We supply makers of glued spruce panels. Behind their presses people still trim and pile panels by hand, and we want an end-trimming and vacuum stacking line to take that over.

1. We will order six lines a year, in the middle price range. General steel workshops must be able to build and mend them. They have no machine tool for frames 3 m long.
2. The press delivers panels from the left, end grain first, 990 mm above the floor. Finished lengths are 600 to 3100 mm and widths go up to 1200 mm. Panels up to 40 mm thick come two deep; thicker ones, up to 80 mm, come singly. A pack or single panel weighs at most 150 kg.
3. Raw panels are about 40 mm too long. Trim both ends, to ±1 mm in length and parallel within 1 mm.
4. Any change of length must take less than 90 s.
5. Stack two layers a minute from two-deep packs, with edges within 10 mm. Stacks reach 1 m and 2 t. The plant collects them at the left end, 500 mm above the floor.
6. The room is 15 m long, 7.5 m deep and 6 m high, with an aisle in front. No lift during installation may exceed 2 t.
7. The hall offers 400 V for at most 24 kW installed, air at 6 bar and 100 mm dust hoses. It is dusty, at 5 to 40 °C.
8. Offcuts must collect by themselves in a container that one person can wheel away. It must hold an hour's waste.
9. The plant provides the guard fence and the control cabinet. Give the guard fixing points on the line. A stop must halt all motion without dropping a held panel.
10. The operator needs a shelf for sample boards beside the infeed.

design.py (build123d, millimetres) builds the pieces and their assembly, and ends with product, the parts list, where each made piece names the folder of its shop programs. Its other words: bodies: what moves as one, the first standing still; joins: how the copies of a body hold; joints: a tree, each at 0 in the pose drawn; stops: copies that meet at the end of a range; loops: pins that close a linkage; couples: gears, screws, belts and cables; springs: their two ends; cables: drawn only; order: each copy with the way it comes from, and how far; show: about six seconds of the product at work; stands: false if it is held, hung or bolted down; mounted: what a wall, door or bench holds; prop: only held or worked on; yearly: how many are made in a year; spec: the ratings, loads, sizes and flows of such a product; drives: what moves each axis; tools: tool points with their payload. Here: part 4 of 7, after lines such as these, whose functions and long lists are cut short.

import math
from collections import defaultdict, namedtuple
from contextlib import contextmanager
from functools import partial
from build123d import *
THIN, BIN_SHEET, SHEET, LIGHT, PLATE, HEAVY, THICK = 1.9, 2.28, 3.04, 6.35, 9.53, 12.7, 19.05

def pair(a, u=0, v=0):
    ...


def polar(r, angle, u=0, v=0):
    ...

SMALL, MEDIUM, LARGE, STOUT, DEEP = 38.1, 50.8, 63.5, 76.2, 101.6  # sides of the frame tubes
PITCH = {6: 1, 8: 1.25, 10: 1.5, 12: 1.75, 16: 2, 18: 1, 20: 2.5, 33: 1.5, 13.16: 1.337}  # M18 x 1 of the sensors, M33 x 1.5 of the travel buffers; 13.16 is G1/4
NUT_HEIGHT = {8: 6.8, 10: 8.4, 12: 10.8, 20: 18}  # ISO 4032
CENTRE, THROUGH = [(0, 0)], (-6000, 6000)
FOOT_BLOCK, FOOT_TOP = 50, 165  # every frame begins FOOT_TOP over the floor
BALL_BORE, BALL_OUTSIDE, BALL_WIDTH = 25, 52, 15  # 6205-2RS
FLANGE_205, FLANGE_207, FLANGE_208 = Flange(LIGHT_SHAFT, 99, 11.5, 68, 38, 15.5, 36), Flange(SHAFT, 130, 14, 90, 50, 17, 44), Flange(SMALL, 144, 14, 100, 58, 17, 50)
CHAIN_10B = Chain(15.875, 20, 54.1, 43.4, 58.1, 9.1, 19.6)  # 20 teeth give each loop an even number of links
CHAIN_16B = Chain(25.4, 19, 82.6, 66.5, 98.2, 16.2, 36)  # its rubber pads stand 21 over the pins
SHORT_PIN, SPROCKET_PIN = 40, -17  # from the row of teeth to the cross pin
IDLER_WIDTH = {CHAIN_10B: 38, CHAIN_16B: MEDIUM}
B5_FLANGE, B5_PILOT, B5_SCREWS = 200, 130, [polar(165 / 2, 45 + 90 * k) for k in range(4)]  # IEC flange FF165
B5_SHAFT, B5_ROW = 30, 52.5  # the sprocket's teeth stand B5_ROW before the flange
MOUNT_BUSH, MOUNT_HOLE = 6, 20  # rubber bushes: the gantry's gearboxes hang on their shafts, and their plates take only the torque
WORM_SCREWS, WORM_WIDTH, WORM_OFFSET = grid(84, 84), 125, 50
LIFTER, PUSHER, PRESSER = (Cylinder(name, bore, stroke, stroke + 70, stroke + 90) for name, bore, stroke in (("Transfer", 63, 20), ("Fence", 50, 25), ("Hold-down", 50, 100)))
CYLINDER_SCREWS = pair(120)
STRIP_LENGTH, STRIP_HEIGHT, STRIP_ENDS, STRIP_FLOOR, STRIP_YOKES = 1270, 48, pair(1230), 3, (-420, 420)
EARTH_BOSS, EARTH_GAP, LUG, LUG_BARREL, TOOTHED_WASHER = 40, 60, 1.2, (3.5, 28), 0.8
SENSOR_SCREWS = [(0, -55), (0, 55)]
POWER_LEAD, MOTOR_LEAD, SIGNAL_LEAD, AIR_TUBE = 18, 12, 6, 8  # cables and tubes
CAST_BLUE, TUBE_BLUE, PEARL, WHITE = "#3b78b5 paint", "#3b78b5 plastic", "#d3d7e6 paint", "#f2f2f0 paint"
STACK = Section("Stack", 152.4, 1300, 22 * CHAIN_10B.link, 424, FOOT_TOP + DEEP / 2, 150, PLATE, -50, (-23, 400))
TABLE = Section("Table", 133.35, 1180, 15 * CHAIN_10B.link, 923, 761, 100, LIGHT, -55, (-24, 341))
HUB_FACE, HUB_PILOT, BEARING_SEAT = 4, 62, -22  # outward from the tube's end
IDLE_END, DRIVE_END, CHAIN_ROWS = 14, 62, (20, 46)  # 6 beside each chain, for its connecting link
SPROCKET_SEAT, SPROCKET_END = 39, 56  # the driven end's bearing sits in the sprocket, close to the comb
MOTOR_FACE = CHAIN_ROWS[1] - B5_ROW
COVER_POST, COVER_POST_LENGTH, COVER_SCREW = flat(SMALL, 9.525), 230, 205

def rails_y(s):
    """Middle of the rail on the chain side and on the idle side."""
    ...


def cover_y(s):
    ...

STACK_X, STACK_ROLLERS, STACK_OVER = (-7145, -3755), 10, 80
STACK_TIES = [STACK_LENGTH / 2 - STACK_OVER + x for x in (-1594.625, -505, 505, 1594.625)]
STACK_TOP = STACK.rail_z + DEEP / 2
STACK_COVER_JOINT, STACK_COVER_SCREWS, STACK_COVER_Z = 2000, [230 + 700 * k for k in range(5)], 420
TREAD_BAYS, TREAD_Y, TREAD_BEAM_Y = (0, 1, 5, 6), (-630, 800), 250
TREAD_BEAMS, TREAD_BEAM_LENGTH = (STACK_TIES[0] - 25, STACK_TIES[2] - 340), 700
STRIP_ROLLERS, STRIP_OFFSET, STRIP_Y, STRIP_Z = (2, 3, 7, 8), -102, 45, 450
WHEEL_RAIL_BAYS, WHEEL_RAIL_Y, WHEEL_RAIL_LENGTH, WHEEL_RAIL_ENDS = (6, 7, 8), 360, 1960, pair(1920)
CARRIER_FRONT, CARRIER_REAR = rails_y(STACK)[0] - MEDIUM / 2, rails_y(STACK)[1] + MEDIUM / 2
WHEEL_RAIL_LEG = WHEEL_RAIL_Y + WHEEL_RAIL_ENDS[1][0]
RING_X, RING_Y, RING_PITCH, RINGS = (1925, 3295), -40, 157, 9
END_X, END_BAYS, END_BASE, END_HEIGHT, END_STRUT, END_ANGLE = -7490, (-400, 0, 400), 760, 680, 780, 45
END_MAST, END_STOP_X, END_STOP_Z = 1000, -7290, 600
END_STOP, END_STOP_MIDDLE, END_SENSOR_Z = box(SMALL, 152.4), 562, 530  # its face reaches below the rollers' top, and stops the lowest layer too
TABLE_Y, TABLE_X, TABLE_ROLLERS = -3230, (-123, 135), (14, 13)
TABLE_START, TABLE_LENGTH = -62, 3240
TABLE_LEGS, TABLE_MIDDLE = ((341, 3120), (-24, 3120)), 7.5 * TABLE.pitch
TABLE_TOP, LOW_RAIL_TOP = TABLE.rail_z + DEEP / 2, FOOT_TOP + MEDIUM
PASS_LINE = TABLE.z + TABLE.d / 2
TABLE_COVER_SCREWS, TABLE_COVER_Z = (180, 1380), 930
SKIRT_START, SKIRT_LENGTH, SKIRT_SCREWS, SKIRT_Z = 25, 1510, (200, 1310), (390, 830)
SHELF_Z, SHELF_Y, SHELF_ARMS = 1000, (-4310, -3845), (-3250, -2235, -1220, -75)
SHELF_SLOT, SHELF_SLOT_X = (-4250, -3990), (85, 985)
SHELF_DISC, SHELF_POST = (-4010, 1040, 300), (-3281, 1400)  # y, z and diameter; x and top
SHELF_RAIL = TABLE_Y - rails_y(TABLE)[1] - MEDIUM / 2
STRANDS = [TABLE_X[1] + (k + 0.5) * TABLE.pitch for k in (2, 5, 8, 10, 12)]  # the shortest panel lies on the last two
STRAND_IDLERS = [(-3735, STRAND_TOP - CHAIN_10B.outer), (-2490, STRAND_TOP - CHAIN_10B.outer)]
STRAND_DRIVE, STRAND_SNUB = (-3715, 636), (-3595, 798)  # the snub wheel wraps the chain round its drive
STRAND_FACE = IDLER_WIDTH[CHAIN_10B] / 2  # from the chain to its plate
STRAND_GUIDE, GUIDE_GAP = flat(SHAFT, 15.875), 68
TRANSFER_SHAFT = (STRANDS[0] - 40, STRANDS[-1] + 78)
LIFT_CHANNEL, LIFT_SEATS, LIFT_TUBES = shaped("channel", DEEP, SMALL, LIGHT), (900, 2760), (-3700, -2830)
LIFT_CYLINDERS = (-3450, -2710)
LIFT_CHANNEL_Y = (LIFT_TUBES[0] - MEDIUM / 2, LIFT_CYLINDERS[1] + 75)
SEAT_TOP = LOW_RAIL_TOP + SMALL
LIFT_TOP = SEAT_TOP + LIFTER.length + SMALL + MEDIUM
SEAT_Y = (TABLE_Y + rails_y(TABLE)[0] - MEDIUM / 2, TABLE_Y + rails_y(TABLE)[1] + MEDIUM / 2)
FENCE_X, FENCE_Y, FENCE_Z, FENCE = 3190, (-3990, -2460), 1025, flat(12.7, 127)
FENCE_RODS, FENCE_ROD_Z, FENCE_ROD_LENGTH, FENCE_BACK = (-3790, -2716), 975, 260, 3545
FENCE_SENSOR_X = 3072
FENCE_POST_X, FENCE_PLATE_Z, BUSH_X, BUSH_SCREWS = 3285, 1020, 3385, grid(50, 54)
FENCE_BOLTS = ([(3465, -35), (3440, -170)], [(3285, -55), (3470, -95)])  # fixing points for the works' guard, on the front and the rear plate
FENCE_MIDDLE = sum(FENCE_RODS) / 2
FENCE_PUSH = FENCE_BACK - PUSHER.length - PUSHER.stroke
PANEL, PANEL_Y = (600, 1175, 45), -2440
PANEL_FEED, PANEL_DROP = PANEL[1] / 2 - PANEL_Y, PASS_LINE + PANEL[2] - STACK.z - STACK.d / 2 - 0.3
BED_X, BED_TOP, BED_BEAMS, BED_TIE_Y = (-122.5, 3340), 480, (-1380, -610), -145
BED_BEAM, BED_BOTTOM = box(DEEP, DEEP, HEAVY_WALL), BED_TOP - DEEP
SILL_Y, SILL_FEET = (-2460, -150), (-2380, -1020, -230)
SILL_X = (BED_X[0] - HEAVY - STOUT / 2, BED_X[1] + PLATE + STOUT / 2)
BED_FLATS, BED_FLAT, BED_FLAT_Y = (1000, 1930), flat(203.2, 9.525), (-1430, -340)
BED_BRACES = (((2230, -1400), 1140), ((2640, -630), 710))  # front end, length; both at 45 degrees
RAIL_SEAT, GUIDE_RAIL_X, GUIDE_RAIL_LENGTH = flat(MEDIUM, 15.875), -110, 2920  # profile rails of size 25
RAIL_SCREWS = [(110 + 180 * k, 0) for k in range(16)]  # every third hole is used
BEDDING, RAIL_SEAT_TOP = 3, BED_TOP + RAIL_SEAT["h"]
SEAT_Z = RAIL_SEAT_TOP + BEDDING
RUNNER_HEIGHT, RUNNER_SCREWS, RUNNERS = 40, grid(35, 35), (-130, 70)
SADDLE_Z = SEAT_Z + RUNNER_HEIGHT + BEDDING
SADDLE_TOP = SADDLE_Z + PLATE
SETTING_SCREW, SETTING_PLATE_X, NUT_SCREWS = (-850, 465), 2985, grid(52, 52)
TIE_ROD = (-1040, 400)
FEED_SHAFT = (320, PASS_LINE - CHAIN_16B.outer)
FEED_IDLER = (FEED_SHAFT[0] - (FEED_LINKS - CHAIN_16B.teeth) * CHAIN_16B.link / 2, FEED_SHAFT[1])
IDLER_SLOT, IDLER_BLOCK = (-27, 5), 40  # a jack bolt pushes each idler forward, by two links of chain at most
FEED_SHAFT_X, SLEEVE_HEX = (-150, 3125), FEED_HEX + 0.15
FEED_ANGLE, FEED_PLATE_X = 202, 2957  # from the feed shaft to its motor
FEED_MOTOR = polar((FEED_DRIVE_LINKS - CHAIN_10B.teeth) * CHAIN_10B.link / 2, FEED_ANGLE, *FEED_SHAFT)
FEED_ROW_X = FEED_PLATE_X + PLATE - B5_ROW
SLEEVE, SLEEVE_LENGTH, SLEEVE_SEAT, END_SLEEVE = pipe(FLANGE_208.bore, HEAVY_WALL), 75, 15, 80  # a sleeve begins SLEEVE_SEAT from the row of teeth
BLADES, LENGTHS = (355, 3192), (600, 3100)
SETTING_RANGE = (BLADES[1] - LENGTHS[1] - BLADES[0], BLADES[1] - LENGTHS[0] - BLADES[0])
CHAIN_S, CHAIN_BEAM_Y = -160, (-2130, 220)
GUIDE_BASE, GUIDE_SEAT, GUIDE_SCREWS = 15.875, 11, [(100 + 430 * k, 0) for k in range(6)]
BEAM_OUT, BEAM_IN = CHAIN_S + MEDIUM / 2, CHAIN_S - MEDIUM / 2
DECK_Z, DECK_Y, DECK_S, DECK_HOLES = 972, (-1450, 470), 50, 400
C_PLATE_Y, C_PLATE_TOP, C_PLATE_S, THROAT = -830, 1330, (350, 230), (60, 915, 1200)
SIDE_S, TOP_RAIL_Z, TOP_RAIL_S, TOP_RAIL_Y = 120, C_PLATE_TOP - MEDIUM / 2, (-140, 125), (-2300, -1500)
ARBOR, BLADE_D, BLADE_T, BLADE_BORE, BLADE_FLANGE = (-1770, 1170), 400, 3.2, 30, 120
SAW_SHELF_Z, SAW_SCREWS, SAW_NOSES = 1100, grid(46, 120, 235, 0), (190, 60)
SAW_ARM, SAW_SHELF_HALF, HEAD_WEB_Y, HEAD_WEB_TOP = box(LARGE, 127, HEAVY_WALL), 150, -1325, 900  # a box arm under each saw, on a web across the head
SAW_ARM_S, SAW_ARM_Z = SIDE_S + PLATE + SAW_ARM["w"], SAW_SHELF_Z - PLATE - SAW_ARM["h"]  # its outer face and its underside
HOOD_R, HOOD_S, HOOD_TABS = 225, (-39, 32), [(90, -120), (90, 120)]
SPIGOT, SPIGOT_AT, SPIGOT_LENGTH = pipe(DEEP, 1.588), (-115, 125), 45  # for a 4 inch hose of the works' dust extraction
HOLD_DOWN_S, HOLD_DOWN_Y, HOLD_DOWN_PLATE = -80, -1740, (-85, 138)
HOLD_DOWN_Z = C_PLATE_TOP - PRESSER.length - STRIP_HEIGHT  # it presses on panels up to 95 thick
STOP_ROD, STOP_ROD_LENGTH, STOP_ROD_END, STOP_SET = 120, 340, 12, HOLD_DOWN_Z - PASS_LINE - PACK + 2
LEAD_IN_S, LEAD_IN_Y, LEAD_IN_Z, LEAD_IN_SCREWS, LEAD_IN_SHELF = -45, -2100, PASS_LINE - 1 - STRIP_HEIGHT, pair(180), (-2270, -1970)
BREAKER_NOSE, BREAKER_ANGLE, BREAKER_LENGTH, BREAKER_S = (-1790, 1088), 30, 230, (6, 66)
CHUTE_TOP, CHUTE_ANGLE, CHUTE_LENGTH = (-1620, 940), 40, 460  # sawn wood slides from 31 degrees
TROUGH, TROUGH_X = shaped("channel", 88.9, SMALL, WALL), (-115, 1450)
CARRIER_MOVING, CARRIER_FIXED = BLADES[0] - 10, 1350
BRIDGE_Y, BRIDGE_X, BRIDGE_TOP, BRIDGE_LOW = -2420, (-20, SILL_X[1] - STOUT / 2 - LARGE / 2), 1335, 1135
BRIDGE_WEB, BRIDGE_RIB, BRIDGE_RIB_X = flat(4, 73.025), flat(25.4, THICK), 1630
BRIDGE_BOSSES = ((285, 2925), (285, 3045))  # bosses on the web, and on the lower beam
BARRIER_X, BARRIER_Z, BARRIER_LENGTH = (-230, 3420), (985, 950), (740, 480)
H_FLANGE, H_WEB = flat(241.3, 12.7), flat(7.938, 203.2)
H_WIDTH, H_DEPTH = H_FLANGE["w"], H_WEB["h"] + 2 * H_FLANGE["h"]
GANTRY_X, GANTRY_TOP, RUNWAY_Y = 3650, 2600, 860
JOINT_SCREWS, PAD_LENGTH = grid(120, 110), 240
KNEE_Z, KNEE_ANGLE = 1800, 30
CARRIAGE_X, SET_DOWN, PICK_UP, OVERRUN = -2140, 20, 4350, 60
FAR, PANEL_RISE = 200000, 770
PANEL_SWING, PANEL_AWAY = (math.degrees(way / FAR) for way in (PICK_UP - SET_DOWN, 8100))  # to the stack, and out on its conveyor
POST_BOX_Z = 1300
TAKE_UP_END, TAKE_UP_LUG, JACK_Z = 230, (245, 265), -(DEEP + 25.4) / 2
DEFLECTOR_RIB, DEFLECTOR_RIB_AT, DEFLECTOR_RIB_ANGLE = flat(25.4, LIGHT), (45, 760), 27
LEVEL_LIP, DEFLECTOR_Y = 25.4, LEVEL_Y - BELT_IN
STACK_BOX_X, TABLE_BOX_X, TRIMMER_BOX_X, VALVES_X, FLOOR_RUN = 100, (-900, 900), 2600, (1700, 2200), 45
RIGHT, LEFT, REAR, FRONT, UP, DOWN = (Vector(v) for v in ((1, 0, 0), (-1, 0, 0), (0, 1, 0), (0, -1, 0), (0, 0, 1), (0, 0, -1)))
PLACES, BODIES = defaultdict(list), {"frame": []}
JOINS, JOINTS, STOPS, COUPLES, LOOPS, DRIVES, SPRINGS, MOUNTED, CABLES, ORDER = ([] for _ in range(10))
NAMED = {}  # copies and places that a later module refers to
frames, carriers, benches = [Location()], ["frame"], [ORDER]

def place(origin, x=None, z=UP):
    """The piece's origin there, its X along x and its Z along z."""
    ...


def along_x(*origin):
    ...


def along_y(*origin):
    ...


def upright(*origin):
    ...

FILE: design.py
def facing_front(*origin):
    """A plate whose sketch reads (x, z); its thickness goes toward the front."""
    return place(origin, RIGHT, FRONT)


def facing_right(*origin):
    """A plate whose sketch reads (y, z); its thickness goes to the right."""
    return place(origin, REAR, RIGHT)


def normal(at):
    return Plane(at).z_dir


def world(xyz):
    return [round(v, 3) for v in (frames[-1] * Pos(xyz)).position]


def turned(way):
    return [round(v, 5) for v in (frames[-1] * Pos(way)).position - frames[-1].position]


@contextmanager
def within(stack, item):
    stack.append(item)
    yield
    stack.pop()


def module(at):
    return within(frames, frames[-1] * at)


def body(name):
    return within(carriers, name)


def step(copies, way):
    """way: the move that takes them out, a list of such moves, or how a chain or belt gets there."""
    if not benches[-1]:
        how = {}
    elif isinstance(way, str):
        how = {"in_place": way}
    elif isinstance(way, list):
        how = {"path": [turned(move) for move in way]}
    else:
        how = {"from": turned(way.normalized()), "travel": round(way.length)}
    benches[-1].append({"put": copies, **how})


@contextmanager
def group(name, way):
    """Built aside, then put in as one."""
    steps = []
    with within(benches, steps):
        yield
    benches[-1].append({"group": name, "steps": steps})
    step(["@" + name], way)


def copy(piece, at, on=None, **joins):
    PLACES[piece].append(frames[-1] * at)
    name = f"{piece}-{len(PLACES[piece])}"
    BODIES.setdefault(on or carriers[-1], []).append(name)
    for kind, others in joins.items():
        join(kind, name, others)
    return name


def join(kind, name, others):
    JOINS.extend([name, other, kind] for other in ([others] if isinstance(others, str) else others))


def put(piece, at, way=200 * UP, on=None, **joins):
    name = copy(piece, at, on, **joins)
    step([name], way)
    return name


def put_unit(at, way, *parts):
    """The parts of one bought unit, each a piece or (piece, body)."""
    names = [copy(part, at) if isinstance(part, str) else copy(part[0], at, part[1]) for part in parts]
    step(names, way)
    return names


def screws(piece, at, centres, level=0, out=60, aside=None):
    """Screws along -z of at, their heads on that level; where room is short they first come from the side.

    All that turn or shake go in with medium threadlocker, and those that open into the vacuum with thread sealant.
    """
    names = [copy(piece, at * Pos(u, v, level)) for u, v in centres]
    step(names, [out * normal(at), aside] if aside else out * normal(at))
    return names


def hinge(name, at):
    JOINTS.append({"name": name, "type": "hinge", "on": carriers[-1], "moves": name, "at": world(at.position), "axis": turned(normal(at))})
    return name


def slide(name, origin, way, span, **more):
    JOINTS.append({"name": name, "type": "slide", "on": carriers[-1], "moves": name, "at": world(origin), "axis": turned(way), "range": list(span), **more})
    return name


def couple(follows, drive, *between, **how):
    COUPLES.append({"follows": follows, "drive": drive, "between": list(between), **how})


def drive(joint, by, rated, peak, speed, brake=False):
    DRIVES.append({"joint": joint, "by": list(by), "rated": rated, "peak": peak, "speed": speed, "brake": brake})


def foot_block(x, y, under):
    put("Foot block", upright(x, y, FOOT_TOP - FOOT_BLOCK), 100 * DOWN, weld=under)
    return x, y


def feet(spots, lugs=RIGHT):
    step([copy("Nut M20", Pos(x, y, FOOT_TOP - FOOT_BLOCK - NUT_HEIGHT[20])) for x, y in spots], 60 * DOWN)
    step([copy("Levelling foot", place((x, y, 0), lugs)) for x, y in spots], 120 * DOWN)


def ball_bearing(at, wheel, seat, way):
    outer, inner = put_unit(at, way, ("Bearing outer ring", wheel), "Bearing inner ring")
    join("press", outer, seat)
    return inner


def flange_bearing(size, at, turning, out=150):
    """Bolts a flange bearing to the face at; gives the insert, which is clamped to its shaft."""
    kind = {FLANGE_205: "Small flange", FLANGE_207: "Flange", FLANGE_208: "Large flange"}[size]
    insert = put_unit(at, out * normal(at), f"{kind} housing", (f"{kind} insert", turning))[1]
    screws("Bolt M10x25" if size is FLANGE_205 else "Bolt M12x30", at, pair(size.bolts), size.foot, 35)
    return insert


def cross_pin(at, turning, *parts, piece="Cross pin", length=60):
    """Through hub and shaft, along x of at."""
    pin = at * Rot(0, 90, 0) * Pos(0, 0, -length / 2)
    return put(piece, pin, 70 * normal(pin), turning, press=parts)


def rubber_bushes(face, centres):
    """On both sides of the plate that stands MOUNT_BUSH before a gearbox's face."""
    for at in (flipped(face, MOUNT_BUSH), face * Pos(0, 0, MOUNT_BUSH + PLATE)):
        step([copy("Rubber bush", at * Pos(u, v, 0)) for u, v in centres], 15 * normal(at))


def air_cylinder(size, at, moving, way, out=0):
    """Base on at, the yoke out by so much; its base is screwed to a plate that lies under at."""
    names = [copy(f"{size.name} cylinder", at), copy(f"{size.name} yoke", at * Pos(0, 0, out), moving)]
    step(names, way)
    return names


def worm_lead(name, gear, d):
    NAMED["lead", name] = frames[-1] * gear * Pos(130, WORM_OFFSET, WORM_WIDTH / 2 + d / 2 + 45)


def flipped(at, level=0):
    """The same place seen from below, that far along its z."""
    return at * Pos(0, 0, level) * Rot(180, 0, 0)


def cable(d, *route, finish="#7b7f80 plastic"):
    """Along a line of corners, rounded to 3.5 d or to a corner's fourth number. A name changes the body that carries what follows."""
    on, corners = carriers[-1], []
    for item in route:
        if isinstance(item, str):
            on = item
        else:
            corners.append((on, Vector(*tuple(item)[:3]), tuple(item)[3] if len(tuple(item)) > 3 else 3.5 * d))
    ways = [(b[1] - a[1]).normalized() for a, b in zip(corners, corners[1:])]
    through = []
    for (on, corner, radius), before, after in zip(corners, [ways[0], *ways], [*ways, ways[-1]]):
        lead = radius * math.tan(math.radians(before.get_angle(after)) / 2)
        for spot, way in ((corner - before * lead, before), (corner + after * lead, after)):
            if not through or (Vector(through[-1][1]) - Vector(world(spot))).length > 1:
                through.append([on, world(spot), turned(way)])
    CABLES.append({"d": d, "finish": finish, "through": through})


def air_pair(*route):
    """The two tubes of a double-acting cylinder, side by side."""
    def beside(corner, along=Vector()):
        gap = Vector(1, 1, 1) * (AIR_TUBE + 1)
        return tuple(Vector(corner) + gap - along * gap.dot(along))

    second = [item if isinstance(item, str) else beside(item) for item in route]
    spots = [k for k, item in enumerate(route) if not isinstance(item, str)]
    for end, inner in (spots[:2], spots[:-3:-1]):
        second[end] = beside(route[end], (Vector(route[inner]) - Vector(route[end])).normalized())
    for way in (route, second):
        cable(AIR_TUBE, *way, finish=TUBE_BLUE)


def earth_boss(name, at, wall):
    """It is welded on with its frame; the terminal box will stand EARTH_GAP along x of at."""
    put("Earth boss", at * Rot(0, -90, 0), 100 * normal(at), weld=wall)
    NAMED["earth", name] = frames[-1] * at * Pos(0, 0, EARTH_BOSS)


def earth_lead(name):
    (height, end), top = LUG_BARREL, frames[-1].inverse() * NAMED["earth", name]
    put("Earth lug", top, 100 * normal(top))
    put("Toothed washer", top * Pos(0, 0, LUG), 100 * normal(top))
    screws("Bolt M8x16", top, CENTRE, LUG + TOOTHED_WASHER, 100)
    cable(SIGNAL_LEAD, *[tuple((top * Pos(x, 0, height)).position) for x in (end, EARTH_GAP)], finish="#9ab51e plastic")


def sensor_pad(name, at, wall, way=200 * UP):
    """It is welded on with its frame; its laser sensor will look along z of at"""
    put("Barrier pad", at, way, weld=wall)
    NAMED["sensor", name] = frames[-1] * at


def sensor(name, way):
    """Gives the sensor's middle; its plug is 18 to the side."""
    at = frames[-1].inverse() * NAMED["sensor", name]
    put("Photocell", at * Pos(0, 0, PLATE), way)
    screws("Screw M8x12", at, SENSOR_SCREWS, PLATE + 4)
    NAMED["eye", name] = (NAMED["sensor", name] * Pos(0, 0, PLATE + 25)).position
    return (at * Pos(0, 0, PLATE + 25)).position


def placed(piece, shape):
    return [at * shape for at in PLACES[piece]]


def section_frame(s, rail, start, ties, combs):
    """Two rails with their cross tubes, combs and motor plate. Gives the rails and the cross tubes."""
    near, far = rails_y(s)
    low = s.rail_z - DEEP / 2 + MEDIUM / 2
    rails = [put(rail, along_x(start, near, s.rail_z))]
    tubes = {x: put(f"{s.name} cross tube", along_y(x, near + MEDIUM / 2, low), weld=rails) for x in sorted({*ties, *s.motor_bay})}
    rails.append(put(rail, along_x(start, far, s.rail_z), 200 * REAR, weld=list(tubes.values())))
    for piece, first in combs:
        put(piece, facing_front(first * s.pitch, near + MEDIUM / 2 + s.comb, s.z), weld=rails[0])
        put(piece, facing_front(first * s.pitch, far - MEDIUM / 2, s.z), weld=rails[1])
    put(f"{s.name} motor plate", facing_front(0, -s.length / 2 - MOTOR_FACE, s.z), 300 * UP, weld=[tubes[x] for x in s.motor_bay])
    return rails, tubes


def cover_post(s, x, z, rail):
    """Its screw is at height z."""
    put("Cover post", place((x, cover_y(s) + COVER_POST["h"] / 2, z - COVER_SCREW), UP, FRONT), 100 * FRONT, weld=rail)


def inline_drive(piece, name, at, way, aside):
    """A gearmotor with its sprocket, on the plate that lies before its flange."""
    hinge(name, at)
    with group(name, way):
        motor = put_unit(at, UP, piece, (f"{piece} shaft", name))
        sprocket = put("Motor sprocket", at * Pos(0, 0, B5_ROW), 80 * normal(at), name, clamp=motor[1])
    screws("Bolt M10x25", at, B5_SCREWS, PLATE, 27, aside)
    NAMED["lead", name] = frames[-1] * at * place((100 if piece == "Stack gearmotor" else 110, 0, -265), z=RIGHT)
    return motor, sprocket


def rollers(s, name, count, rated, speed):
    """The gearmotor, then each roller with the chain that drives it. The inverter limits the torque to 1.5 times the rated one."""
    x, z = polar(s.pitch, s.motor_angle, 0, s.z)
    motor, last = inline_drive(f"{s.name} gearmotor", name, place((x, -s.length / 2 - MOTOR_FACE, z), LEFT if s is STACK else DOWN, FRONT), [90 * REAR, 30 * RIGHT, 400 * DOWN] if s is TABLE else [90 * REAR, 45 * DOWN, 600 * REAR], 400 * UP)
    drive(name, motor, rated, 1.5 * rated, speed)
    driver, chains = name, []
    for k in range(count):
        middle = Vector(k * s.pitch, 0, s.z)
        ends = [place(middle + way * (s.length / 2), RIGHT, way) for way in (FRONT, REAR)]
        roller = hinge(f"{name} roller {k + 1}", ends[0])
        with group(roller, 300 * UP):
            tube = put(f"{s.name} roller tube", along_y(k * s.pitch, -s.length / 2, s.z), on=roller)
            hubs = [put(f"{s.name} roller hub", end, 80 * normal(end), roller, weld=tube) for end in ends]  # welded all round
            sprocket = put("Twin sprocket", ends[0], 80 * FRONT, roller, weld=hubs[0])
            seats = [end * Pos(0, 0, level) for end, level in zip(ends, (SPROCKET_SEAT, BEARING_SEAT))]
            for seat, holder in zip(seats, (sprocket, hubs[1])):
                join("press", put_unit(seat, 100 * normal(seat), ("Roller outer ring", roller), "Roller inner ring")[0], holder)
            put(f"{s.name} roller axle", along_y(k * s.pitch, -s.length / 2 - DRIVE_END, s.z), 1500 * REAR)
            for seat, spacer in zip(seats, ("Drive spacer", "Idle spacer")):
                put(spacer, seat * Pos(0, 0, BALL_WIDTH) * Rot(0, -90, 0), 60 * normal(seat))
        for end, reach in zip(ends, (DRIVE_END, IDLE_END)):
            screws("Bolt M12x25", end, CENTRE, reach + s.comb, 60, 600 * UP if s is STACK else None)
        turn = 180 if k else s.motor_angle
        chains.append(copy(f"{s.name} chain", ends[0] * Pos(0, 0, CHAIN_ROWS[1 - k % 2]) * Rot(0, 0, turn)))
        couple(roller, driver, sprocket, last, belt=chains[-1])
        driver, last = roller, sprocket
    step(chains, "threaded")


def strip_posts(x, middle, ends, carrier):
    for y, _ in ends:
        put("Strip post", upright(x, middle + y, STACK_TOP + SMALL), weld=carrier)


def stack_conveyor():
    s = STACK
    for number, origin in enumerate(STACK_X, 1):
        strips = [("Wheel strip", k * s.pitch + STRIP_OFFSET, STRIP_Y, STRIP_ENDS, "Strip carrier") for k in STRIP_ROLLERS] if number == 1 else \
                 [("Wheel rail", (k + 0.5) * s.pitch, WHEEL_RAIL_Y, WHEEL_RAIL_ENDS, "Wheel rail carrier") for k in WHEEL_RAIL_BAYS]
        with module(Pos(origin, 0, 0)):
            with group(f"stack frame {number}", 600 * UP):
                rails, tubes = section_frame(s, "Stack rail", -STACK_OVER, STACK_TIES, [("Stack comb", 0), ("Stack comb", STACK_ROLLERS // 2)])
                wall_seats(f"stack {number}", rails_y(s)[1] + MEDIUM / 2, s.rail_z - 30, rails[1], STACK_BOX_X)
                spots = [foot_block(x, y, rail) for x in STACK_TIES for y, rail in zip(rails_y(s), rails)]
                for x in STACK_COVER_SCREWS:
                    cover_post(s, x - STACK_OVER, STACK_COVER_Z, rails[0])
                if number == 1:
                    for start, bays, under in zip(TREAD_BEAMS, (TREAD_BAYS[:2], TREAD_BAYS[2:]), ([tubes[x] for x in s.motor_bay], tubes[STACK_TIES[2]])):
                        beam = put("Tread beam", along_x(start, TREAD_BEAM_Y, STACK_TOP - MEDIUM / 2), weld=under)
                        for k in bays:
                            put("Tread", along_y((k + 0.5) * s.pitch - 10, TREAD_Y[0], STACK_TOP + MEDIUM / 2), 300 * UP, weld=[beam, rails[1]])
                for piece, x, y, ends, under in strips:
                    carrier = put(under, along_y(x, CARRIER_FRONT, STACK_TOP + SMALL / 2), 300 * UP, weld=rails)
                    strip_posts(x, y, ends, carrier)
                    if number == 2:
                        spots.append(foot_block(x, WHEEL_RAIL_LEG, put("Wheel rail leg", upright(x, WHEEL_RAIL_LEG, FOOT_TOP), 150 * REAR, weld=carrier)))
                if number == 2:
                    for x in RING_X:
                        stand = put("Ring strip stand", facing_front(x, rails_y(s)[1] + HEAVY / 2, STACK_TOP), 300 * UP, weld=rails[1])
                        put("Ring strip", along_y(x, RING_Y, STRIP_Z), weld=put("Ring bar", along_y(x, RING_Y, STRIP_Z - THICK / 2), weld=stand))
                feet(spots)
            rollers(s, f"stack {number}", STACK_ROLLERS, 140, 140)
            for piece, x, y, ends, _ in strips:
                put(piece, along_y(x, y, STRIP_Z))
                screws("Screw M8x12", along_y(x, y, STRIP_Z), ends, STRIP_FLOOR)
            put("Long stack cover", Pos(-STACK_OVER, cover_y(s), 0), 200 * FRONT)
            put("Short stack cover", Pos(STACK_COVER_JOINT - STACK_OVER, cover_y(s), 0), 200 * FRONT)
            screws("Cover screw", facing_front(-STACK_OVER, cover_y(s), 0), [(x, STACK_COVER_Z) for x in STACK_COVER_SCREWS], THIN)


def end_frame():
    half, run = LARGE / 2, END_STRUT * math.cos(math.radians(END_ANGLE))
    slope = Vector(*polar(1, END_ANGLE)).X * RIGHT + Vector(*polar(1, END_ANGLE)).Y * UP
    with module(Pos(END_X, 0, 0)), group("end frame", 800 * UP):
        posts = []
        for y in END_BAYS:
            rung = [put("End frame rung", along_y(-420, y - END_BAYS[2] + half, half), 200 * REAR, weld=base)] if posts else []
            base = put("End frame base", along_x(60 - END_BASE, y, half), 200 * REAR, weld=rung)
            posts.append(put("End frame post", upright(0, y, LARGE), weld=base))
            MOUNTED.append(base)
            put("End frame strut", place((-half - run, y, LARGE), slope, FRONT), weld=[base, posts[-1]])
        tie = put("End frame tie", along_y(0, END_BAYS[0] - half, END_HEIGHT + half), weld=posts)
        sensor_pad("stack", place((half, 0, END_SENSOR_Z), UP, RIGHT), posts[1], 200 * RIGHT)
        arms = [put("End stop arm", along_x(half, y, END_STOP_Z), 200 * RIGHT, weld=post) for y, post in zip(END_BAYS, posts)]
        put("End stop bar", along_y(END_STOP_X - END_X, END_BAYS[0] - 50, END_STOP_MIDDLE), weld=arms)
        for y in (END_BAYS[2] - 200, END_BAYS[2] - 40):
            put("End frame lug", Pos(-290, y, END_HEIGHT + LARGE) * Pos(50, 0, 0), weld=tie)
        mast = put("End frame mast", upright(-half - SMALL / 2, END_BAYS[2] + half + SMALL / 2 - 10, END_HEIGHT - 70 + LARGE), 200 * REAR, weld=tie)
        put("End frame flag", facing_front(-half, END_BAYS[2] + half + LIGHT, END_HEIGHT - 80), 200 * REAR, weld=[tie, posts[2]])
    eye, box_at = sensor("stack", 200 * REAR), NAMED["Terminal box", "stack 1"].position + Vector(0, 40, -75)
    cable(SIGNAL_LEAD, tuple(eye + 18 * DOWN), (eye.X, eye.Y, FLOOR_RUN), (eye.X, box_at.Y, FLOOR_RUN), *over_floor(box_at))


def table_frame(number):
    s, legs = TABLE, TABLE_LEGS[number]
    combs = [("Table comb", 0), ("Short table comb" if number else "Table comb", 7)]
    rails, _ = section_frame(s, "Table rail", TABLE_START, legs if number else (*legs, TABLE_MIDDLE), combs)
    lows, spots = [], []
    for y, rail in zip(rails_y(s), rails):
        posts = [put("Table leg", upright(x, y, LOW_RAIL_TOP), 100 * DOWN, weld=rail) for x in legs]
        lows.append(put("Table low rail", along_x(TABLE_START, y, FOOT_TOP + MEDIUM / 2), 100 * DOWN, weld=posts))
        spots += [foot_block(x, y, lows[-1]) for x in legs]
    for x in legs:
        put("Table cross tube", along_y(x, rails_y(s)[0] + MEDIUM / 2, FOOT_TOP + MEDIUM / 2), 200 * DOWN, weld=lows)
    return rails, lows, spots


def left_table():
    s, here = TABLE, Pos(TABLE_X[0], TABLE_Y, 0) * Rot(0, 0, 180)
    covers = [TABLE_START + k * TABLE_LENGTH / 2 for k in (0, 1)]
    with group("left table frame", 1100 * UP):
        with module(here):
            rails, lows, spots = table_frame(0)
            for x in (start + x for start in covers for x in TABLE_COVER_SCREWS):
                cover_post(s, x, TABLE_COVER_Z, rails[0])
            put("Motor panel", facing_front(0, rails_y(s)[1] + MEDIUM / 2 + SHEET, 0), 100 * REAR, weld=[rails[1], lows[1]])
        wall_seats("table 1", TABLE_Y - rails_y(s)[0] + MEDIUM / 2, FOOT_TOP + MEDIUM / 2, lows[0], TABLE_BOX_X[0])
        arms = [put("Shelf arm", facing_right(x, 0, 0), 300 * FRONT, weld=rails[1]) for x in SHELF_ARMS]
        for k, piece in enumerate(("Shelf panel", "Shelf panel", "Long shelf panel")):
            put(piece, Pos(SHELF_ARMS[k] + LIGHT, 0, 0), weld=arms[k:k + 2])
        for k, way in ((0, LEFT), (-1, RIGHT)):
            disc = put("Shelf disc", facing_right(SHELF_ARMS[k] + way.X * LIGHT, *SHELF_DISC[:2]), 200 * way, weld=arms[k])
        put("Shelf bracket", along_x(SHELF_ARMS[-1] + 2 * LIGHT, SHELF_DISC[0] - 20, SHELF_DISC[1] - 85), weld=disc)
        put("Shelf post", upright(SHELF_POST[0], SHELF_RAIL + MEDIUM / 2, TABLE_TOP), weld=rails[1])
        with module(here):
            feet(spots, REAR)
    with module(here):
        rollers(s, "infeed 1", TABLE_ROLLERS[0], 120, 340)
        for start, piece in zip(covers, ("Table cover", "End table cover")):
            put(piece, Pos(start, cover_y(s), 0), 200 * FRONT)
            screws("Cover screw", facing_front(start, cover_y(s), 0), [(x, TABLE_COVER_Z) for x in TABLE_COVER_SCREWS], THIN)
    stops = [(x + LIGHT + SHELF_SLOT_X[0], SHELF_SLOT[1]) for x in SHELF_ARMS[:3]] + [(SHELF_ARMS[2] + LIGHT + SHELF_SLOT_X[1], SHELF_SLOT[1])]
    screws("Shelf stop", Location(), stops, SHELF_Z + SHEET)
    step([copy("Nut M10", Pos(x, y, SHELF_Z - NUT_HEIGHT[10])) for x, y in stops], 60 * DOWN)


def idler(chain, kind, name, at, bolt, nut=None):
    """An idler sprocket, bolted to the plate behind it; through a slot, the bolt goes into nut, a piece and its place."""
    wheel = put_unit(at, 100 * normal(at), (kind, hinge(name, at)), f"{kind} hub")[0]
    if nut:
        put(*nut, -40 * normal(at))
    screws(bolt, at, CENTRE, IDLER_WIDTH[chain] / 2, 90)
    return wheel


def transfer():
    y, z = STRAND_DRIVE
    lift = slide("transfer lift", (sum(LIFT_SEATS) / 2, sum(LIFT_CYLINDERS) / 2, SEAT_TOP + LIFTER.body), UP, (0, LIFTER.stroke))
    bases = [along_y(x, v, SEAT_TOP) for x in LIFT_SEATS for v in LIFT_CYLINDERS]
    for at in bases:
        cylinder = air_cylinder(LIFTER, at, lift, 200 * UP)
        screws("Screw M8x20", flipped(at), CYLINDER_SCREWS, LIGHT)
    drive(lift, cylinder, 7480, 7480, 50)  # four cylinders lift together and sink by weight; one is named
    with body(lift), group("transfer", 700 * UP):
        tubes = [put("Lift tube", along_x(TRANSFER_SHAFT[0], LIFT_TUBES[0], LIFT_TOP - MEDIUM / 2))]
        channels = [put("Lift channel", along_y(x, LIFT_CHANNEL_Y[0], SEAT_TOP + LIFTER.length), 100 * DOWN, weld=tubes) for x in LIFT_SEATS]
        tubes.append(put("Lift tube", along_x(TRANSFER_SHAFT[0], LIFT_TUBES[1], LIFT_TOP - MEDIUM / 2), weld=channels))
        for x in STRANDS:
            plate = put("Strand plate", facing_right(x + STRAND_FACE, 0, 0), weld=tubes)
            put("Strand guide", along_y(x + STRAND_FACE - STRAND_GUIDE["w"] / 2, STRAND_IDLERS[0][0] + GUIDE_GAP, STRAND_IDLERS[0][1] + CHAIN_10B.inner - 0.3 - STRAND_GUIDE["h"] / 2), weld=plate)
        turning = hinge("transfer chains", facing_right(STRANDS[0], y, z))
        backs = [facing_right(x + STRAND_FACE + HEAVY, y, z) for x in STRANDS]
        inserts = [flange_bearing(FLANGE_207, backs[k], turning) for k in (0, 1, 4)]
        motor = put_unit(backs[2], 100 * RIGHT, "Transfer gearmotor", ("Transfer gearmotor shaft", turning))
        screws("Bolt M8x25", flipped(backs[2]), WORM_SCREWS, HEAVY)
        sprockets = [put("Shaft sprocket", facing_right(x, y, z), 100 * LEFT, turning) for x in STRANDS]
        shaft = put("Transfer shaft", along_x(TRANSFER_SHAFT[0], y, z), 2700 * LEFT, turning, clamp=inserts)
        cross_pin(backs[2] * Pos(0, 0, WORM_WIDTH + 17), turning, shaft, motor[1])
        drive(turning, motor, 110, 220, 280)
        worm_lead(turning, backs[2], 140)
        for k, (x, sprocket) in enumerate(zip(STRANDS, sprockets), 1):
            cross_pin(facing_right(x + SPROCKET_PIN, y, z), turning, shaft, sprocket)
            names = [f"strand {k} {end} idler" for end in ("front", "rear")]
            wheels = [idler(CHAIN_10B, "Strand idler", name, place((x, *centre), z=LEFT), "Bolt M12x50") for name, centre in zip(names, STRAND_IDLERS)]
            snub = idler(CHAIN_10B, "Strand idler", f"strand {k} snub", place((x, *STRAND_SNUB), z=LEFT), "Bolt M12x65", ("Nut M12", facing_right(x + STRAND_FACE + HEAVY, *STRAND_SNUB)))
            chain = put("Strand chain", facing_right(x, 0, 0), "threaded")
            couple(f"strand {k} snub", turning, snub, sprocket, belt=chain, crossed=True)
            for name, wheel in zip(names, wheels):
                couple(name, turning, wheel, sprocket, belt=chain)
    with body(lift):
        for at in bases:
            screws("Screw M8x20", at, CYLINDER_SCREWS, LIFTER.length + LIGHT)


def fence():
    moving = slide("fence", (BUSH_X, FENCE_MIDDLE, FENCE_ROD_Z), RIGHT, (0, PUSHER.stroke))
    for y, spots, way in zip(FENCE_RODS, FENCE_BOLTS, (1, -1)):
        screws("Bolt M12x25", Pos(0, y, FENCE_PLATE_Z), [(x, way * v) for x, v in spots], PLATE)
        put("Fence bush", Pos(BUSH_X, y, FENCE_ROD_Z), 150 * DOWN)
        screws("Screw M8x20", Pos(BUSH_X, y, FENCE_PLATE_Z), BUSH_SCREWS, PLATE)
    base = place((FENCE_BACK, FENCE_MIDDLE, FENCE_PLATE_Z + PLATE + 45), z=LEFT)
    drive(moving, air_cylinder(PUSHER, base, moving, 200 * UP, PUSHER.stroke), 1170, 1170, 100)
    screws("Screw M8x20", flipped(base), CYLINDER_SCREWS, LIGHT)
    back, z = FENCE_X + FENCE["w"], base.position.Z
    rods = [along_x(back, y, FENCE_ROD_Z) for y in FENCE_RODS]
    step([copy("Fence rod", at, moving) for at in rods], 300 * LEFT)
    with body(moving), group("fence", [230 * LEFT, 300 * UP]):
        bar = put("Fence", along_y(FENCE_X + FENCE["w"] / 2, FENCE_Y[0], FENCE_Z))
        push = put("Fence push rod", along_x(back, FENCE_MIDDLE, z), 100 * RIGHT, weld=bar)
        put("Fence push plate", facing_right(FENCE_PUSH - PLATE, FENCE_MIDDLE, z), 100 * RIGHT, weld=push)
    with body(moving):
        for at in rods:
            screws("Bolt M10x30", at * Rot(0, -90, 0), CENTRE, FENCE["w"])
        screws("Screw M8x20", base, CYLINDER_SCREWS, PUSHER.length + PUSHER.stroke + PLATE)


def right_table():
    s, here = TABLE, Pos(TABLE_X[1], TABLE_Y, 0)
    skirts = (SKIRT_START, SKIRT_START + SKIRT_LENGTH)
    with group("right table frame", 1100 * UP):
        with module(here):
            rails, lows, spots = table_frame(1)
            for x in (start + x for start in skirts for x in SKIRT_SCREWS):
                for z, rail in zip(SKIRT_Z, (lows[0], rails[0])):
                    cover_post(s, x, z, rail)
        for x in LIFT_SEATS:
            put("Cylinder seat", place((x, SEAT_Y[0], SEAT_TOP), REAR, DOWN), [20 * UP, 1500 * FRONT], weld=lows)
        wall_seats("table 2", SEAT_Y[1], FOOT_TOP + MEDIUM / 2, lows[1], TABLE_BOX_X[1], VALVES_X[0])
        sensor_pad("fence", Pos(FENCE_SENSOR_X, TABLE_Y + rails_y(s)[1], TABLE_TOP), rails[1])
        plates = []
        for piece, y, rail, at in zip(("Fence plate", "Rear fence plate"), rails_y(s), rails, (Pos(0, FENCE_RODS[0], FENCE_PLATE_Z), flipped(Pos(0, FENCE_RODS[1], FENCE_PLATE_Z), PLATE))):
            plates.append(put(piece, at, weld=put("Fence post", upright(FENCE_POST_X, TABLE_Y + y, TABLE_TOP), weld=rail)))
        put("Fence back bar", place((FENCE_BACK, FENCE_RODS[1] + 90, FENCE_PLATE_Z + PLATE), FRONT), weld=plates)
        with module(here):
            feet(spots, REAR)
    fence()
    sensor("fence", 200 * UP)
    transfer()
    with module(here):
        rollers(s, "infeed 2", TABLE_ROLLERS[1], 120, 340)
        for start in skirts:
            put("Table skirt", Pos(start, cover_y(s), 0), 200 * FRONT)
            screws("Cover screw", facing_front(start, cover_y(s), 0), [(x, z) for x in SKIRT_SCREWS for z in SKIRT_Z], THIN)


def workpiece():
    here = Pos(FENCE_X, PANEL_Y, PASS_LINE)
    with body(slide("feed", here.position, REAR, (0, PANEL_FEED), loose=True)):
        put("Panel", here, 300 * UP)
        far = (FENCE_X - PANEL[0] / 2 - (PICK_UP - SET_DOWN) / 2, -PANEL_FEED - FAR, PASS_LINE)
        JOINTS.append({"name": "panel", "type": "turn-slide", "on": "feed", "moves": "panel", "at": far, "axis": turned(UP), "loose": True,
                       "range": {"slide": [-PANEL_DROP, PANEL_RISE], "turn": [0, PANEL_AWAY]}, "after": {"feed": PANEL_FEED, "panel.turn": PANEL_AWAY}})
    put("Panel", here * Pos(0, 0, PANEL[2]), 300 * UP, "panel")


def trimmer_bed():
    with group("trimmer bed", 1400 * UP):
        left = put("Left end plate", facing_right(BED_X[0] - HEAVY, 0, 0))
        beams = [put("Bed beam", along_x(BED_X[0], y, BED_TOP - DEEP / 2), weld=left) for y in BED_BEAMS]
        tie = put("Bed tie", along_x(BED_X[0], BED_TIE_Y, BED_TOP - DEEP / 2), 200 * RIGHT, weld=left)
        right = put("Right end plate", facing_right(BED_X[1], 0, 0), 200 * RIGHT, weld=[*beams, tie])
        sills = [put("Sill", along_y(x, SILL_Y[0], FOOT_TOP + STOUT / 2), 200 * way, weld=plate) for x, way, plate in zip(SILL_X, (LEFT, RIGHT), (left, right))]
        for x in BED_FLATS:
            put("Bed flat", along_y(x, BED_FLAT_Y[0], BED_BOTTOM - BED_FLAT["h"] / 2), 200 * DOWN, weld=beams)
        for piece, (start, _), under in zip(("Long bed brace", "Short bed brace"), BED_BRACES, (beams, [beams[1], tie])):
            put(piece, Pos(*start, BED_BOTTOM - MEDIUM / 2) * Rot(0, 0, 45), 200 * DOWN, weld=under)
        plate = put("Setting plate", facing_right(SETTING_PLATE_X, 0, 0), weld=beams)
        put("Tie rod", along_x(BED_X[0], *TIE_ROD), 300 * UP, weld=[left, plate])
        put("Feed motor plate", facing_right(FEED_PLATE_X, 0, 0), weld=[beams[1], tie])
        seats = [put("Rail seat", along_x(GUIDE_RAIL_X, y, BED_TOP + RAIL_SEAT["h"] / 2), weld=beam) for y, beam in zip(BED_BEAMS, beams)]
        for y, seat in zip(BED_BEAMS, seats):
            for s in RUNNERS:
                put("Saddle packer", upright(BLADES[1] + s, y, RAIL_SEAT_TOP), weld=seat)
            put("Rail stop", upright(GUIDE_RAIL_X + GUIDE_RAIL_LENGTH + 15, y, RAIL_SEAT_TOP), weld=seat)
        trough = put("Cable trough", along_x(TROUGH_X[0], BED_BEAMS[1] + (DEEP + TROUGH["w"]) / 2, BED_BOTTOM), weld=beams[1])
        put("Trough clip", facing_right(CARRIER_FIXED, 0, 0), weld=trough)
        spots = [foot_block(x, y, sill) for x, sill in zip(SILL_X, sills) for y in SILL_FEET]
        spur = put("Bridge spur", along_x(SILL_X[0] + STOUT / 2, BRIDGE_Y, FOOT_TOP + STOUT / 2), weld=sills[0])
        wall_seats("trimmer", BED_TIE_Y + MEDIUM / 2, BED_TOP - DEEP / 2, tie, TRIMMER_BOX_X, VALVES_X[1])
        feet(spots, REAR)
    for y, seat in zip(BED_BEAMS, seats):
        put("Rail bedding", Pos(GUIDE_RAIL_X, y, RAIL_SEAT_TOP), "poured", glue=seat)
    return spur, sills[1]


def bridge(holders):
    """It is welded to the bed after the level belt and the heads are in."""
    with group("bridge", 400 * UP):
        legs = [copy("Bridge leg", upright(x, BRIDGE_Y, FOOT_TOP), weld=holder) for x, holder in zip(BRIDGE_X, holders)]
        step(legs, UP)
        rails = [put("Bridge beam", along_x(BRIDGE_X[0] + LARGE / 2, BRIDGE_Y, z), 200 * FRONT, weld=legs) for z in (BRIDGE_LOW + LARGE / 2, BRIDGE_TOP - LARGE / 2)]
        middle, face = (BRIDGE_LOW + BRIDGE_TOP) / 2, BRIDGE_Y - BRIDGE_WEB["w"] / 2
        web = put("Bridge web", along_x(BRIDGE_X[0] + LARGE / 2, BRIDGE_Y, middle), 200 * FRONT, weld=rails)
        put("Bridge rib", upright(BRIDGE_RIB_X, face - BRIDGE_RIB["w"] / 2, middle - BRIDGE_WEB["h"] / 2), 200 * FRONT, weld=[web, *rails])
        for spots, y, z, holder in zip(BRIDGE_BOSSES, (face, BRIDGE_Y - LARGE / 2), (middle, BRIDGE_LOW + LARGE / 2), (web, rails[0])):
            for x in spots:
                put("Bridge boss", place((x, y, z), FRONT), 100 * FRONT, weld=holder)
        starts = (BARRIER_X[0] + SMALL / 2, BRIDGE_X[1] + LARGE / 2)
        for k, names in enumerate((("Barrier stub", "Barrier arm"), ("Short barrier stub", "Short barrier arm"))):
            stub = put(names[0], along_x(starts[k], BRIDGE_Y, BARRIER_Z[k]), 200 * FRONT, weld=legs[k])
            arm = put(names[1], along_y(BARRIER_X[k], BRIDGE_Y - SMALL / 2, BARRIER_Z[k]), weld=stub)
            put("Barrier pad", barrier(k), weld=arm)
    for k in (0, 1):
        put("Photocell", barrier(k) * Pos(0, 0, PLATE))
        screws("Screw M8x12", barrier(k), SENSOR_SCREWS, PLATE + 4)


def barrier(k):
    return Pos(BARRIER_X[k], BRIDGE_Y + BARRIER_LENGTH[k] - 70, BARRIER_Z[k] + SMALL / 2)


def feed_jack(side):
    """Where the jack bolt's tip meets the idler's block."""
    return place((side * (BEAM_OUT + HEAVY + 12.7), FEED_IDLER[0] + IDLER_BLOCK / 2, FEED_IDLER[1]), z=REAR)

def head_frame(side):
    """The weldment of a head; side is -1 on the left and 1 on the right."""
    def across(s, thickness=PLATE):
        return facing_right(min(side * s, side * (s + thickness)), 0, 0)

    def crosswise(y):
        return place((0, y - side * -PLATE / 2, 0), side * RIGHT, side * FRONT)

    out = side * RIGHT
    saddle = put("Saddle", place((0, 0, SADDLE_Z if side > 0 else SADDLE_TOP), out, side * UP))
    stand = put("Beam stand", across(BEAM_OUT), weld=saddle)
    frame = put("Left C plate" if side < 0 else "Right C plate", crosswise(C_PLATE_Y), 300 * out, weld=[saddle, stand])
    web = put("Head web", crosswise(HEAD_WEB_Y), 300 * out, weld=[saddle, stand])
    wall = put("Head side plate", across(SIDE_S), 200 * out, weld=[saddle, frame, web])
    arm = put("Saw arm", along_y(side * (SAW_ARM_S - SAW_ARM["w"] / 2), ARBOR[0] - SAW_SHELF_HALF, SAW_ARM_Z + SAW_ARM["h"] / 2), 200 * out, weld=[wall, frame])
    put("Saw rib", crosswise(HEAD_WEB_Y), 200 * out, weld=[wall, arm])
    run, drop = polar(1, -BREAKER_ANGLE)
    face = Vector(0, drop, -run)
    put("Breaker", place(Vector(0, *BREAKER_NOSE) - face * (PLATE if side > 0 else 0), Vector(0, run, drop), side * face), 300 * FRONT, weld=wall)
    beam = put("Chain beam", along_y(side * CHAIN_S, CHAIN_BEAM_Y[0], FEED_SHAFT[1] - 0.5), -200 * out, weld=stand)
    if side > 0:
        sensor_pad("pick", Pos(BEAM_IN - 22, -PANEL[1] / 2, FEED_SHAFT[1] - 10), beam, 200 * LEFT)
    cheek = put("Sprocket cheek", across(BEAM_OUT, HEAVY), 200 * out, weld=beam)
    put("Sprocket cheek", across(BEAM_IN - HEAVY, HEAVY), -200 * out, weld=beam)
    nose = put("Idler cheek", across(BEAM_OUT, HEAVY), 200 * out, weld=beam)
    put("Take-up lug", feed_jack(side) * Pos(0, 0, 5) * Rot(0, -90, 0), 200 * out, weld=nose)
    ledge = put("Lead-in shelf", place((0, 0, LEAD_IN_Z - PLATE * (side > 0)), out, side * UP), 200 * out, weld=nose)
    apron = put("Deflector", place((0, DEFLECTOR_Y - SHEET * (side < 0), 0), out, side * FRONT), 200 * out, weld=ledge)
    (s, z), (run, rise) = DEFLECTOR_RIB_AT, polar(1, DEFLECTOR_RIB_ANGLE)
    put("Deflector rib", place((side * s, DEFLECTOR_Y - SHEET - DEFLECTOR_RIB["w"] / 2, z), out * run + UP * rise, UP * run - out * rise), 100 * FRONT, weld=apron)
    put("Deck", place((0, DECK_Y[side < 0], DECK_Z), side * REAR), 2000 * REAR, weld=[stand, cheek])
    inner = put("Long top rail", along_y(side * TOP_RAIL_S[0], TOP_RAIL_Y[0], TOP_RAIL_Z), weld=frame)
    outer = put("Short top rail", along_y(side * TOP_RAIL_S[1], TOP_RAIL_Y[1], TOP_RAIL_Z), weld=[frame, wall])
    for piece, y, rails in zip(("Hold down plate", "Head yoke"), STRIP_YOKES, (inner, [inner, outer])):
        NAMED["plate", side, y] = put(piece, place((side * HOLD_DOWN_S, HOLD_DOWN_Y + y, C_PLATE_TOP + HEAVY * (side < 0)), FRONT, side * UP), weld=rails)
    shelf = put("Saw shelf", place((0, ARBOR[0], SAW_SHELF_Z - PLATE), out), 200 * out, weld=[wall, arm])
    put("Shelf gusset", crosswise(ARBOR[0]), 200 * DOWN, weld=[arm, shelf])
    y, z = polar(1, 180 + CHUTE_ANGLE)
    down = Vector(0, y, z)
    put("Chute", place(Vector(0, *CHUTE_TOP) + down * (CHUTE_LENGTH if side < 0 else 0), side * down, Vector(0, z, -y)), 600 * down, weld=wall)
    return saddle


def head_gear(side, name, shaft, sleeve_body):
    """Feed chain, hold-down and saw of one head."""
    out, hand = side * RIGHT, name.capitalize()
    centre = facing_right(side * CHAIN_S, *FEED_SHAFT)
    guide = along_y(side * CHAIN_S, CHAIN_BEAM_Y[0], FEED_SHAFT[1] - 0.5 + DEEP / 2)
    put("Chain guide", guide, [200 * FRONT, -200 * out])
    screws("Screw M6x16", guide, GUIDE_SCREWS, GUIDE_SEAT)
    inserts = [flange_bearing(FLANGE_208, place((side * (BEAM_OUT + HEAVY), *FEED_SHAFT), z=out), sleeve_body, 60),
               flange_bearing(FLANGE_208, place((side * (BEAM_IN - HEAVY), *FEED_SHAFT), z=-out), sleeve_body)]
    sprocket = put("Feed sprocket", centre, 250 * REAR, sleeve_body)
    for way, insert in zip((out, -out), inserts):
        put("Sprocket sleeve", place(centre.position + way * SLEEVE_SEAT, way), 90 * way, sleeve_body, clamp=insert, press=sprocket)
    nut = place((side * (BEAM_OUT + HEAVY + THICK / 2), FEED_IDLER[0] - IDLER_BLOCK / 2, FEED_IDLER[1]), REAR, out)
    wheel = idler(CHAIN_16B, "Feed idler", f"{name} feed idler", place((side * CHAIN_S, *FEED_IDLER), z=-out), "Bolt M12x80", ("Idler block", nut))
    put("Nut M10", feed_jack(side) * Pos(0, 0, 5 + TAKE_UP_LUG[1] - TAKE_UP_LUG[0]), 60 * REAR)
    screws("Bolt M10x60", feed_jack(side), CENTRE, 60, 70)
    couple(f"{name} feed idler", shaft, wheel, sprocket, belt=put("Feed chain", facing_right(side * CHAIN_S, 0, 0), "threaded"))

    strip = along_y(side * LEAD_IN_S, LEAD_IN_Y, LEAD_IN_Z)
    put("Lead-in strip", strip, 100 * UP)
    screws("Screw M8x12", strip, LEAD_IN_SCREWS, STRIP_FLOOR)

    middle = place((side * HOLD_DOWN_S, HOLD_DOWN_Y, C_PLATE_TOP), REAR, DOWN)
    bases = [middle * Pos(y, 0, 0) for y in STRIP_YOKES]
    nuts, wound_up = [f"{name} {end} stop nut" for end in ("front", "rear")], round(360 * (PRESSER.stroke - STOP_SET) / PITCH[8], 1)
    presser = slide(f"{name} hold-down", middle.position, UP, (-PRESSER.stroke, 0), after=dict.fromkeys(nuts, wound_up))
    with group(presser, [60 * DOWN, -300 * out]):
        put("Wheel strip", middle * Pos(0, 0, PRESSER.length), on=presser)
        for base in bases:
            cylinder = air_cylinder(PRESSER, base, presser, 100 * UP)
            with body(presser):
                screws("Screw M8x12", base, CYLINDER_SCREWS, PRESSER.length + STRIP_FLOOR)
    for base in bases:
        screws("Bolt M8x25", flipped(base), CYLINDER_SCREWS, HEAVY)
    for nut, y in zip(nuts, STRIP_YOKES):
        back = Pos(side * HOLD_DOWN_S, HOLD_DOWN_Y + y - STOP_ROD, HOLD_DOWN_Z + STRIP_HEIGHT)
        with body(presser):
            put("Nut M8", back, 60 * UP)
            put("Stop rod", back * Pos(0, 0, -STOP_ROD_END), 400 * UP)
            put("Nut M8", flipped(back, -STRIP_FLOOR), 60 * DOWN)
        level = PRESSER.length + HEAVY + STOP_SET
        seat, off = back * Pos(0, 0, level), round(360 * (STOP_ROD_LENGTH - STOP_ROD_END - level + 1) / PITCH[8])
        JOINTS.append({"name": nut, "type": "screw", "on": presser, "moves": nut, "at": world(seat.position), "axis": turned(UP), "pitch": PITCH[8], "range": [0, off], "comes_out": True})
        STOPS.append({"joint": presser, "at": -PRESSER.stroke, "between": [put("Stop nut", seat, 150 * UP, nut), NAMED["plate", side, y]]})
    drive(presser, cylinder, 1170, 1170, 100)  # two cylinders at 3 bar; one is named

    arbor = place((0, *ARBOR), side * REAR, out)
    saw = hinge(f"{name} saw", arbor)
    with group(saw, 500 * UP):
        motor = put_unit(arbor, UP, f"{hand} saw motor", (f"{hand} saw arbor", saw), f"{hand} saw cowl")
        with body(saw):
            put("Saw blade", place((0, *ARBOR), REAR, RIGHT), -60 * out)
            put("Blade flange", flipped(arbor, -BLADE_T / 2), -60 * out)
            screws("Left-hand bolt" if side < 0 else "Bolt M16x35", flipped(arbor, -BLADE_T / 2), CENTRE, 18)
    shelf = place((0, ARBOR[0], SAW_SHELF_Z), out)
    for way in (-1, 1):
        screws("Bolt M10x25", flipped(shelf), [(s, v) for s, v in SAW_SCREWS if v * way > 0], PLATE, 60, 400 * way * side * FRONT)
    drive(saw, motor[:2], 18, 45, 17400, True)
    with group(f"{name} hood", 400 * UP):
        band = put("Hood band", Pos(min(side * s for s in HOOD_S), *ARBOR))
        put("Hood inner side", arbor * Pos(0, 0, HOOD_S[0] - SHEET), -60 * out, weld=band)
        wall = put("Hood outer side", facing_right(side * HOOD_S[1] - SHEET * (side < 0), *ARBOR), 60 * out, weld=band)
        put("Dust spigot", place((side * (HOOD_S[1] + SHEET), ARBOR[0] + SPIGOT_AT[0], ARBOR[1] + SPIGOT_AT[1]), out), 60 * out, weld=wall)
        for _, v in HOOD_TABS:
            put("Hood tab", shelf * Pos(0, v, 0), 60 * out, weld=wall)
    screws("Bolt M8x16", shelf, HOOD_TABS, LIGHT)


def saddle_bedding(blocks):
    step([copy("Saddle bedding", at * Pos(0, 0, RUNNER_HEIGHT)) for at in blocks], "poured")


def saddle_screws(blocks):
    for at, aside in zip(blocks, (200 * FRONT, 200 * FRONT, 90 * REAR, 90 * REAR)):
        screws("Screw M6x20", at, RUNNER_SCREWS, RUNNER_HEIGHT + BEDDING + PLATE, 30, aside)


def trimmer():
    holders = trimmer_bed()
    level_belt()
    setting = slide("setting", (BLADES[0], sum(BED_BEAMS) / 2, SEAT_Z), RIGHT, SETTING_RANGE)
    runners = [Pos(BLADES[0] - s, y, SEAT_Z) for y in BED_BEAMS for s in RUNNERS]
    for y, blocks in zip(BED_BEAMS, (runners[:2], runners[2:])):
        step([copy("Guide rail", Pos(GUIDE_RAIL_X, y, SEAT_Z)), *[copy("Runner block", at, setting) for at in blocks]], 200 * UP)
        screws("Screw M6x25", Pos(GUIDE_RAIL_X, y, SEAT_Z), RAIL_SCREWS, 13)

    turning = hinge("setting screw", facing_right(0, *SETTING_SCREW))
    gear, nut_at = place((SETTING_PLATE_X, *SETTING_SCREW), FRONT, LEFT), facing_right(BLADES[0] + 60 + PLATE, *SETTING_SCREW)
    with group("setting screw", 300 * UP):
        screw, nut = copy("Setting screw", facing_right(0, *SETTING_SCREW), turning), copy("Setting nut", nut_at, setting)
        step([screw, nut], UP)
        motor = put_unit(gear, 250 * RIGHT, "Setting gearmotor", ("Setting gearmotor shaft", turning))
        cross_pin(gear * Pos(0, 0, WORM_WIDTH + 17), turning, screw, motor[1])
    screws("Bolt M8x25", flipped(gear), WORM_SCREWS, HEAVY)
    for at in (facing_right(SETTING_PLATE_X + HEAVY, *SETTING_SCREW), place((BED_X[0] - HEAVY, *SETTING_SCREW), z=LEFT)):
        join("clamp", flange_bearing(FLANGE_205, at, turning, 80), screw)
    couple(turning, setting, screw, nut, ratio=36, unit=True)
    drive(setting, motor, 4000, 8000, 40, True)
    worm_lead(setting, gear, 125)

    feed = hinge("cross feed", facing_right(BLADES[1] + CHAIN_S, *FEED_SHAFT))
    motor, small = inline_drive("Feed gearmotor", "feed motor", place((FEED_PLATE_X + PLATE, *FEED_MOTOR), REAR, LEFT), [90 * RIGHT, 300 * UP], 300 * UP)
    drive(feed, motor, 240, 480, 165, True)
    with body(feed):
        sliding = slide("left sprocket", (BLADES[0] - CHAIN_S, *FEED_SHAFT), RIGHT, SETTING_RANGE)
    LOOPS.append({"between": [sliding, setting], "at": world((BLADES[0] - CHAIN_S, *FEED_SHAFT)), "axis": turned(RIGHT)})
    with module(Pos(BLADES[1], 0, 0)):
        packers = [Pos(s, y, SEAT_Z) for y in BED_BEAMS for s in RUNNERS]
        saddle_bedding(packers)
        with group("right head", 900 * UP):
            head_frame(1)
        saddle_screws(packers)
        head_gear(1, "right", feed, feed)
        sensor("pick", 200 * UP)
    with body(setting):
        saddle_bedding(runners)
    with module(Pos(BLADES[0], 0, 0)), body(setting), group("left head", 900 * UP):
        saddle = head_frame(-1)
        put("Nut bracket", facing_right(60, 0, 0), 200 * DOWN, weld=saddle)
        put("Carrier eye", facing_right(CARRIER_MOVING - BLADES[0], 0, 0), 200 * REAR, weld=saddle)
        head_gear(-1, "left", feed, sliding)
    with body(setting):
        saddle_screws(runners)
        screws("Bolt M8x25", nut_at, NUT_SCREWS, 14, 200)
    large = put("Feed drive sprocket", facing_right(FEED_ROW_X, *FEED_SHAFT), 100 * LEFT, feed)
    insert = flange_bearing(FLANGE_208, facing_right(BED_X[0], *FEED_SHAFT), feed, 100)
    end = put("End sleeve", along_x(BED_X[0], *FEED_SHAFT), 120 * LEFT, feed, clamp=insert)
    shaft = put("Feed shaft", along_x(FEED_SHAFT_X[0], *FEED_SHAFT), 3400 * LEFT, feed)
    cross_pin(place((FEED_ROW_X + SPROCKET_PIN, *FEED_SHAFT), UP, RIGHT), feed, shaft, large)
    cross_pin(place((BED_X[0] + END_SLEEVE - 22, *FEED_SHAFT), UP, RIGHT), feed, shaft, end, piece="Short cross pin", length=SHORT_PIN)
    couple("feed motor", feed, small, large, belt=put("Feed drive chain", facing_right(FEED_ROW_X, 0, 0), "threaded"))
    bridge(holders)


def h_section(at, web, *flanges):
    """Web and two flanges along x of at, the flanges across its z. Gives web, upper and lower flange."""
    middle = put(web, at, 400 * Plane(at).y_dir)
    return [middle, *[put(piece, at * Pos(0, 0, way * (H_DEPTH - H_FLANGE["h"]) / 2), 200 * way * normal(at), weld=middle) for piece, way in zip(flanges, (1, -1))]]


def end_plate(middle, out, section):
    """middle: the middle of the beam's end."""
    side = UP.cross(out)
    return put("End plate", place(Vector(middle) + out * (THICK / 2) - side * (H_WIDTH / 2), side, out), 200 * out, weld=section)


def joint_bolts(face, into):
    at = place(face, UP.cross(into), -into)
    for way in (-1, 1):
        screws("Bolt M20x40", at, [(u, v) for u, v in JOINT_SCREWS if u * way > 0], THICK, 45, 200 * way * UP.cross(into))


def post(x, y):
    inward, toward = (LEFT if x > 0 else RIGHT), (FRONT if y > 0 else REAR)
    with module(Pos(x, y, 0)), group(f"post {len(PLACES['Base plate']) + 1}", 3000 * UP):
        section = h_section(place((0, 0, THICK), UP, inward), "Post web", "Drilled post flange", "Post flange")
        MOUNTED.append(put("Base plate", Location(), 200 * DOWN, weld=section))
        put("Post pad", place(toward * (H_WIDTH / 2 - THICK / 2) + UP * (GANTRY_TOP - H_DEPTH), UP, toward), 200 * toward, weld=section[1:])
        if y > 0:
            return put("Knee pad", place(toward * (H_WIDTH / 2 - PLATE / 2) + UP * (KNEE_Z - 105), UP, toward), 200 * toward, weld=section[1:])
        for z in (POST_BOX_Z, POST_BOX_Z + 200):
            put("Box rail", place((1 - H_WEB["h"] / 2, H_WEB["w"] / 2 + THICK / 2, z), RIGHT, REAR), 200 * REAR, weld=section[0])
        earth_boss(x, place((45, H_WEB["w"] / 2, POST_BOX_Z - 75 - EARTH_GAP), UP, REAR), section[0])
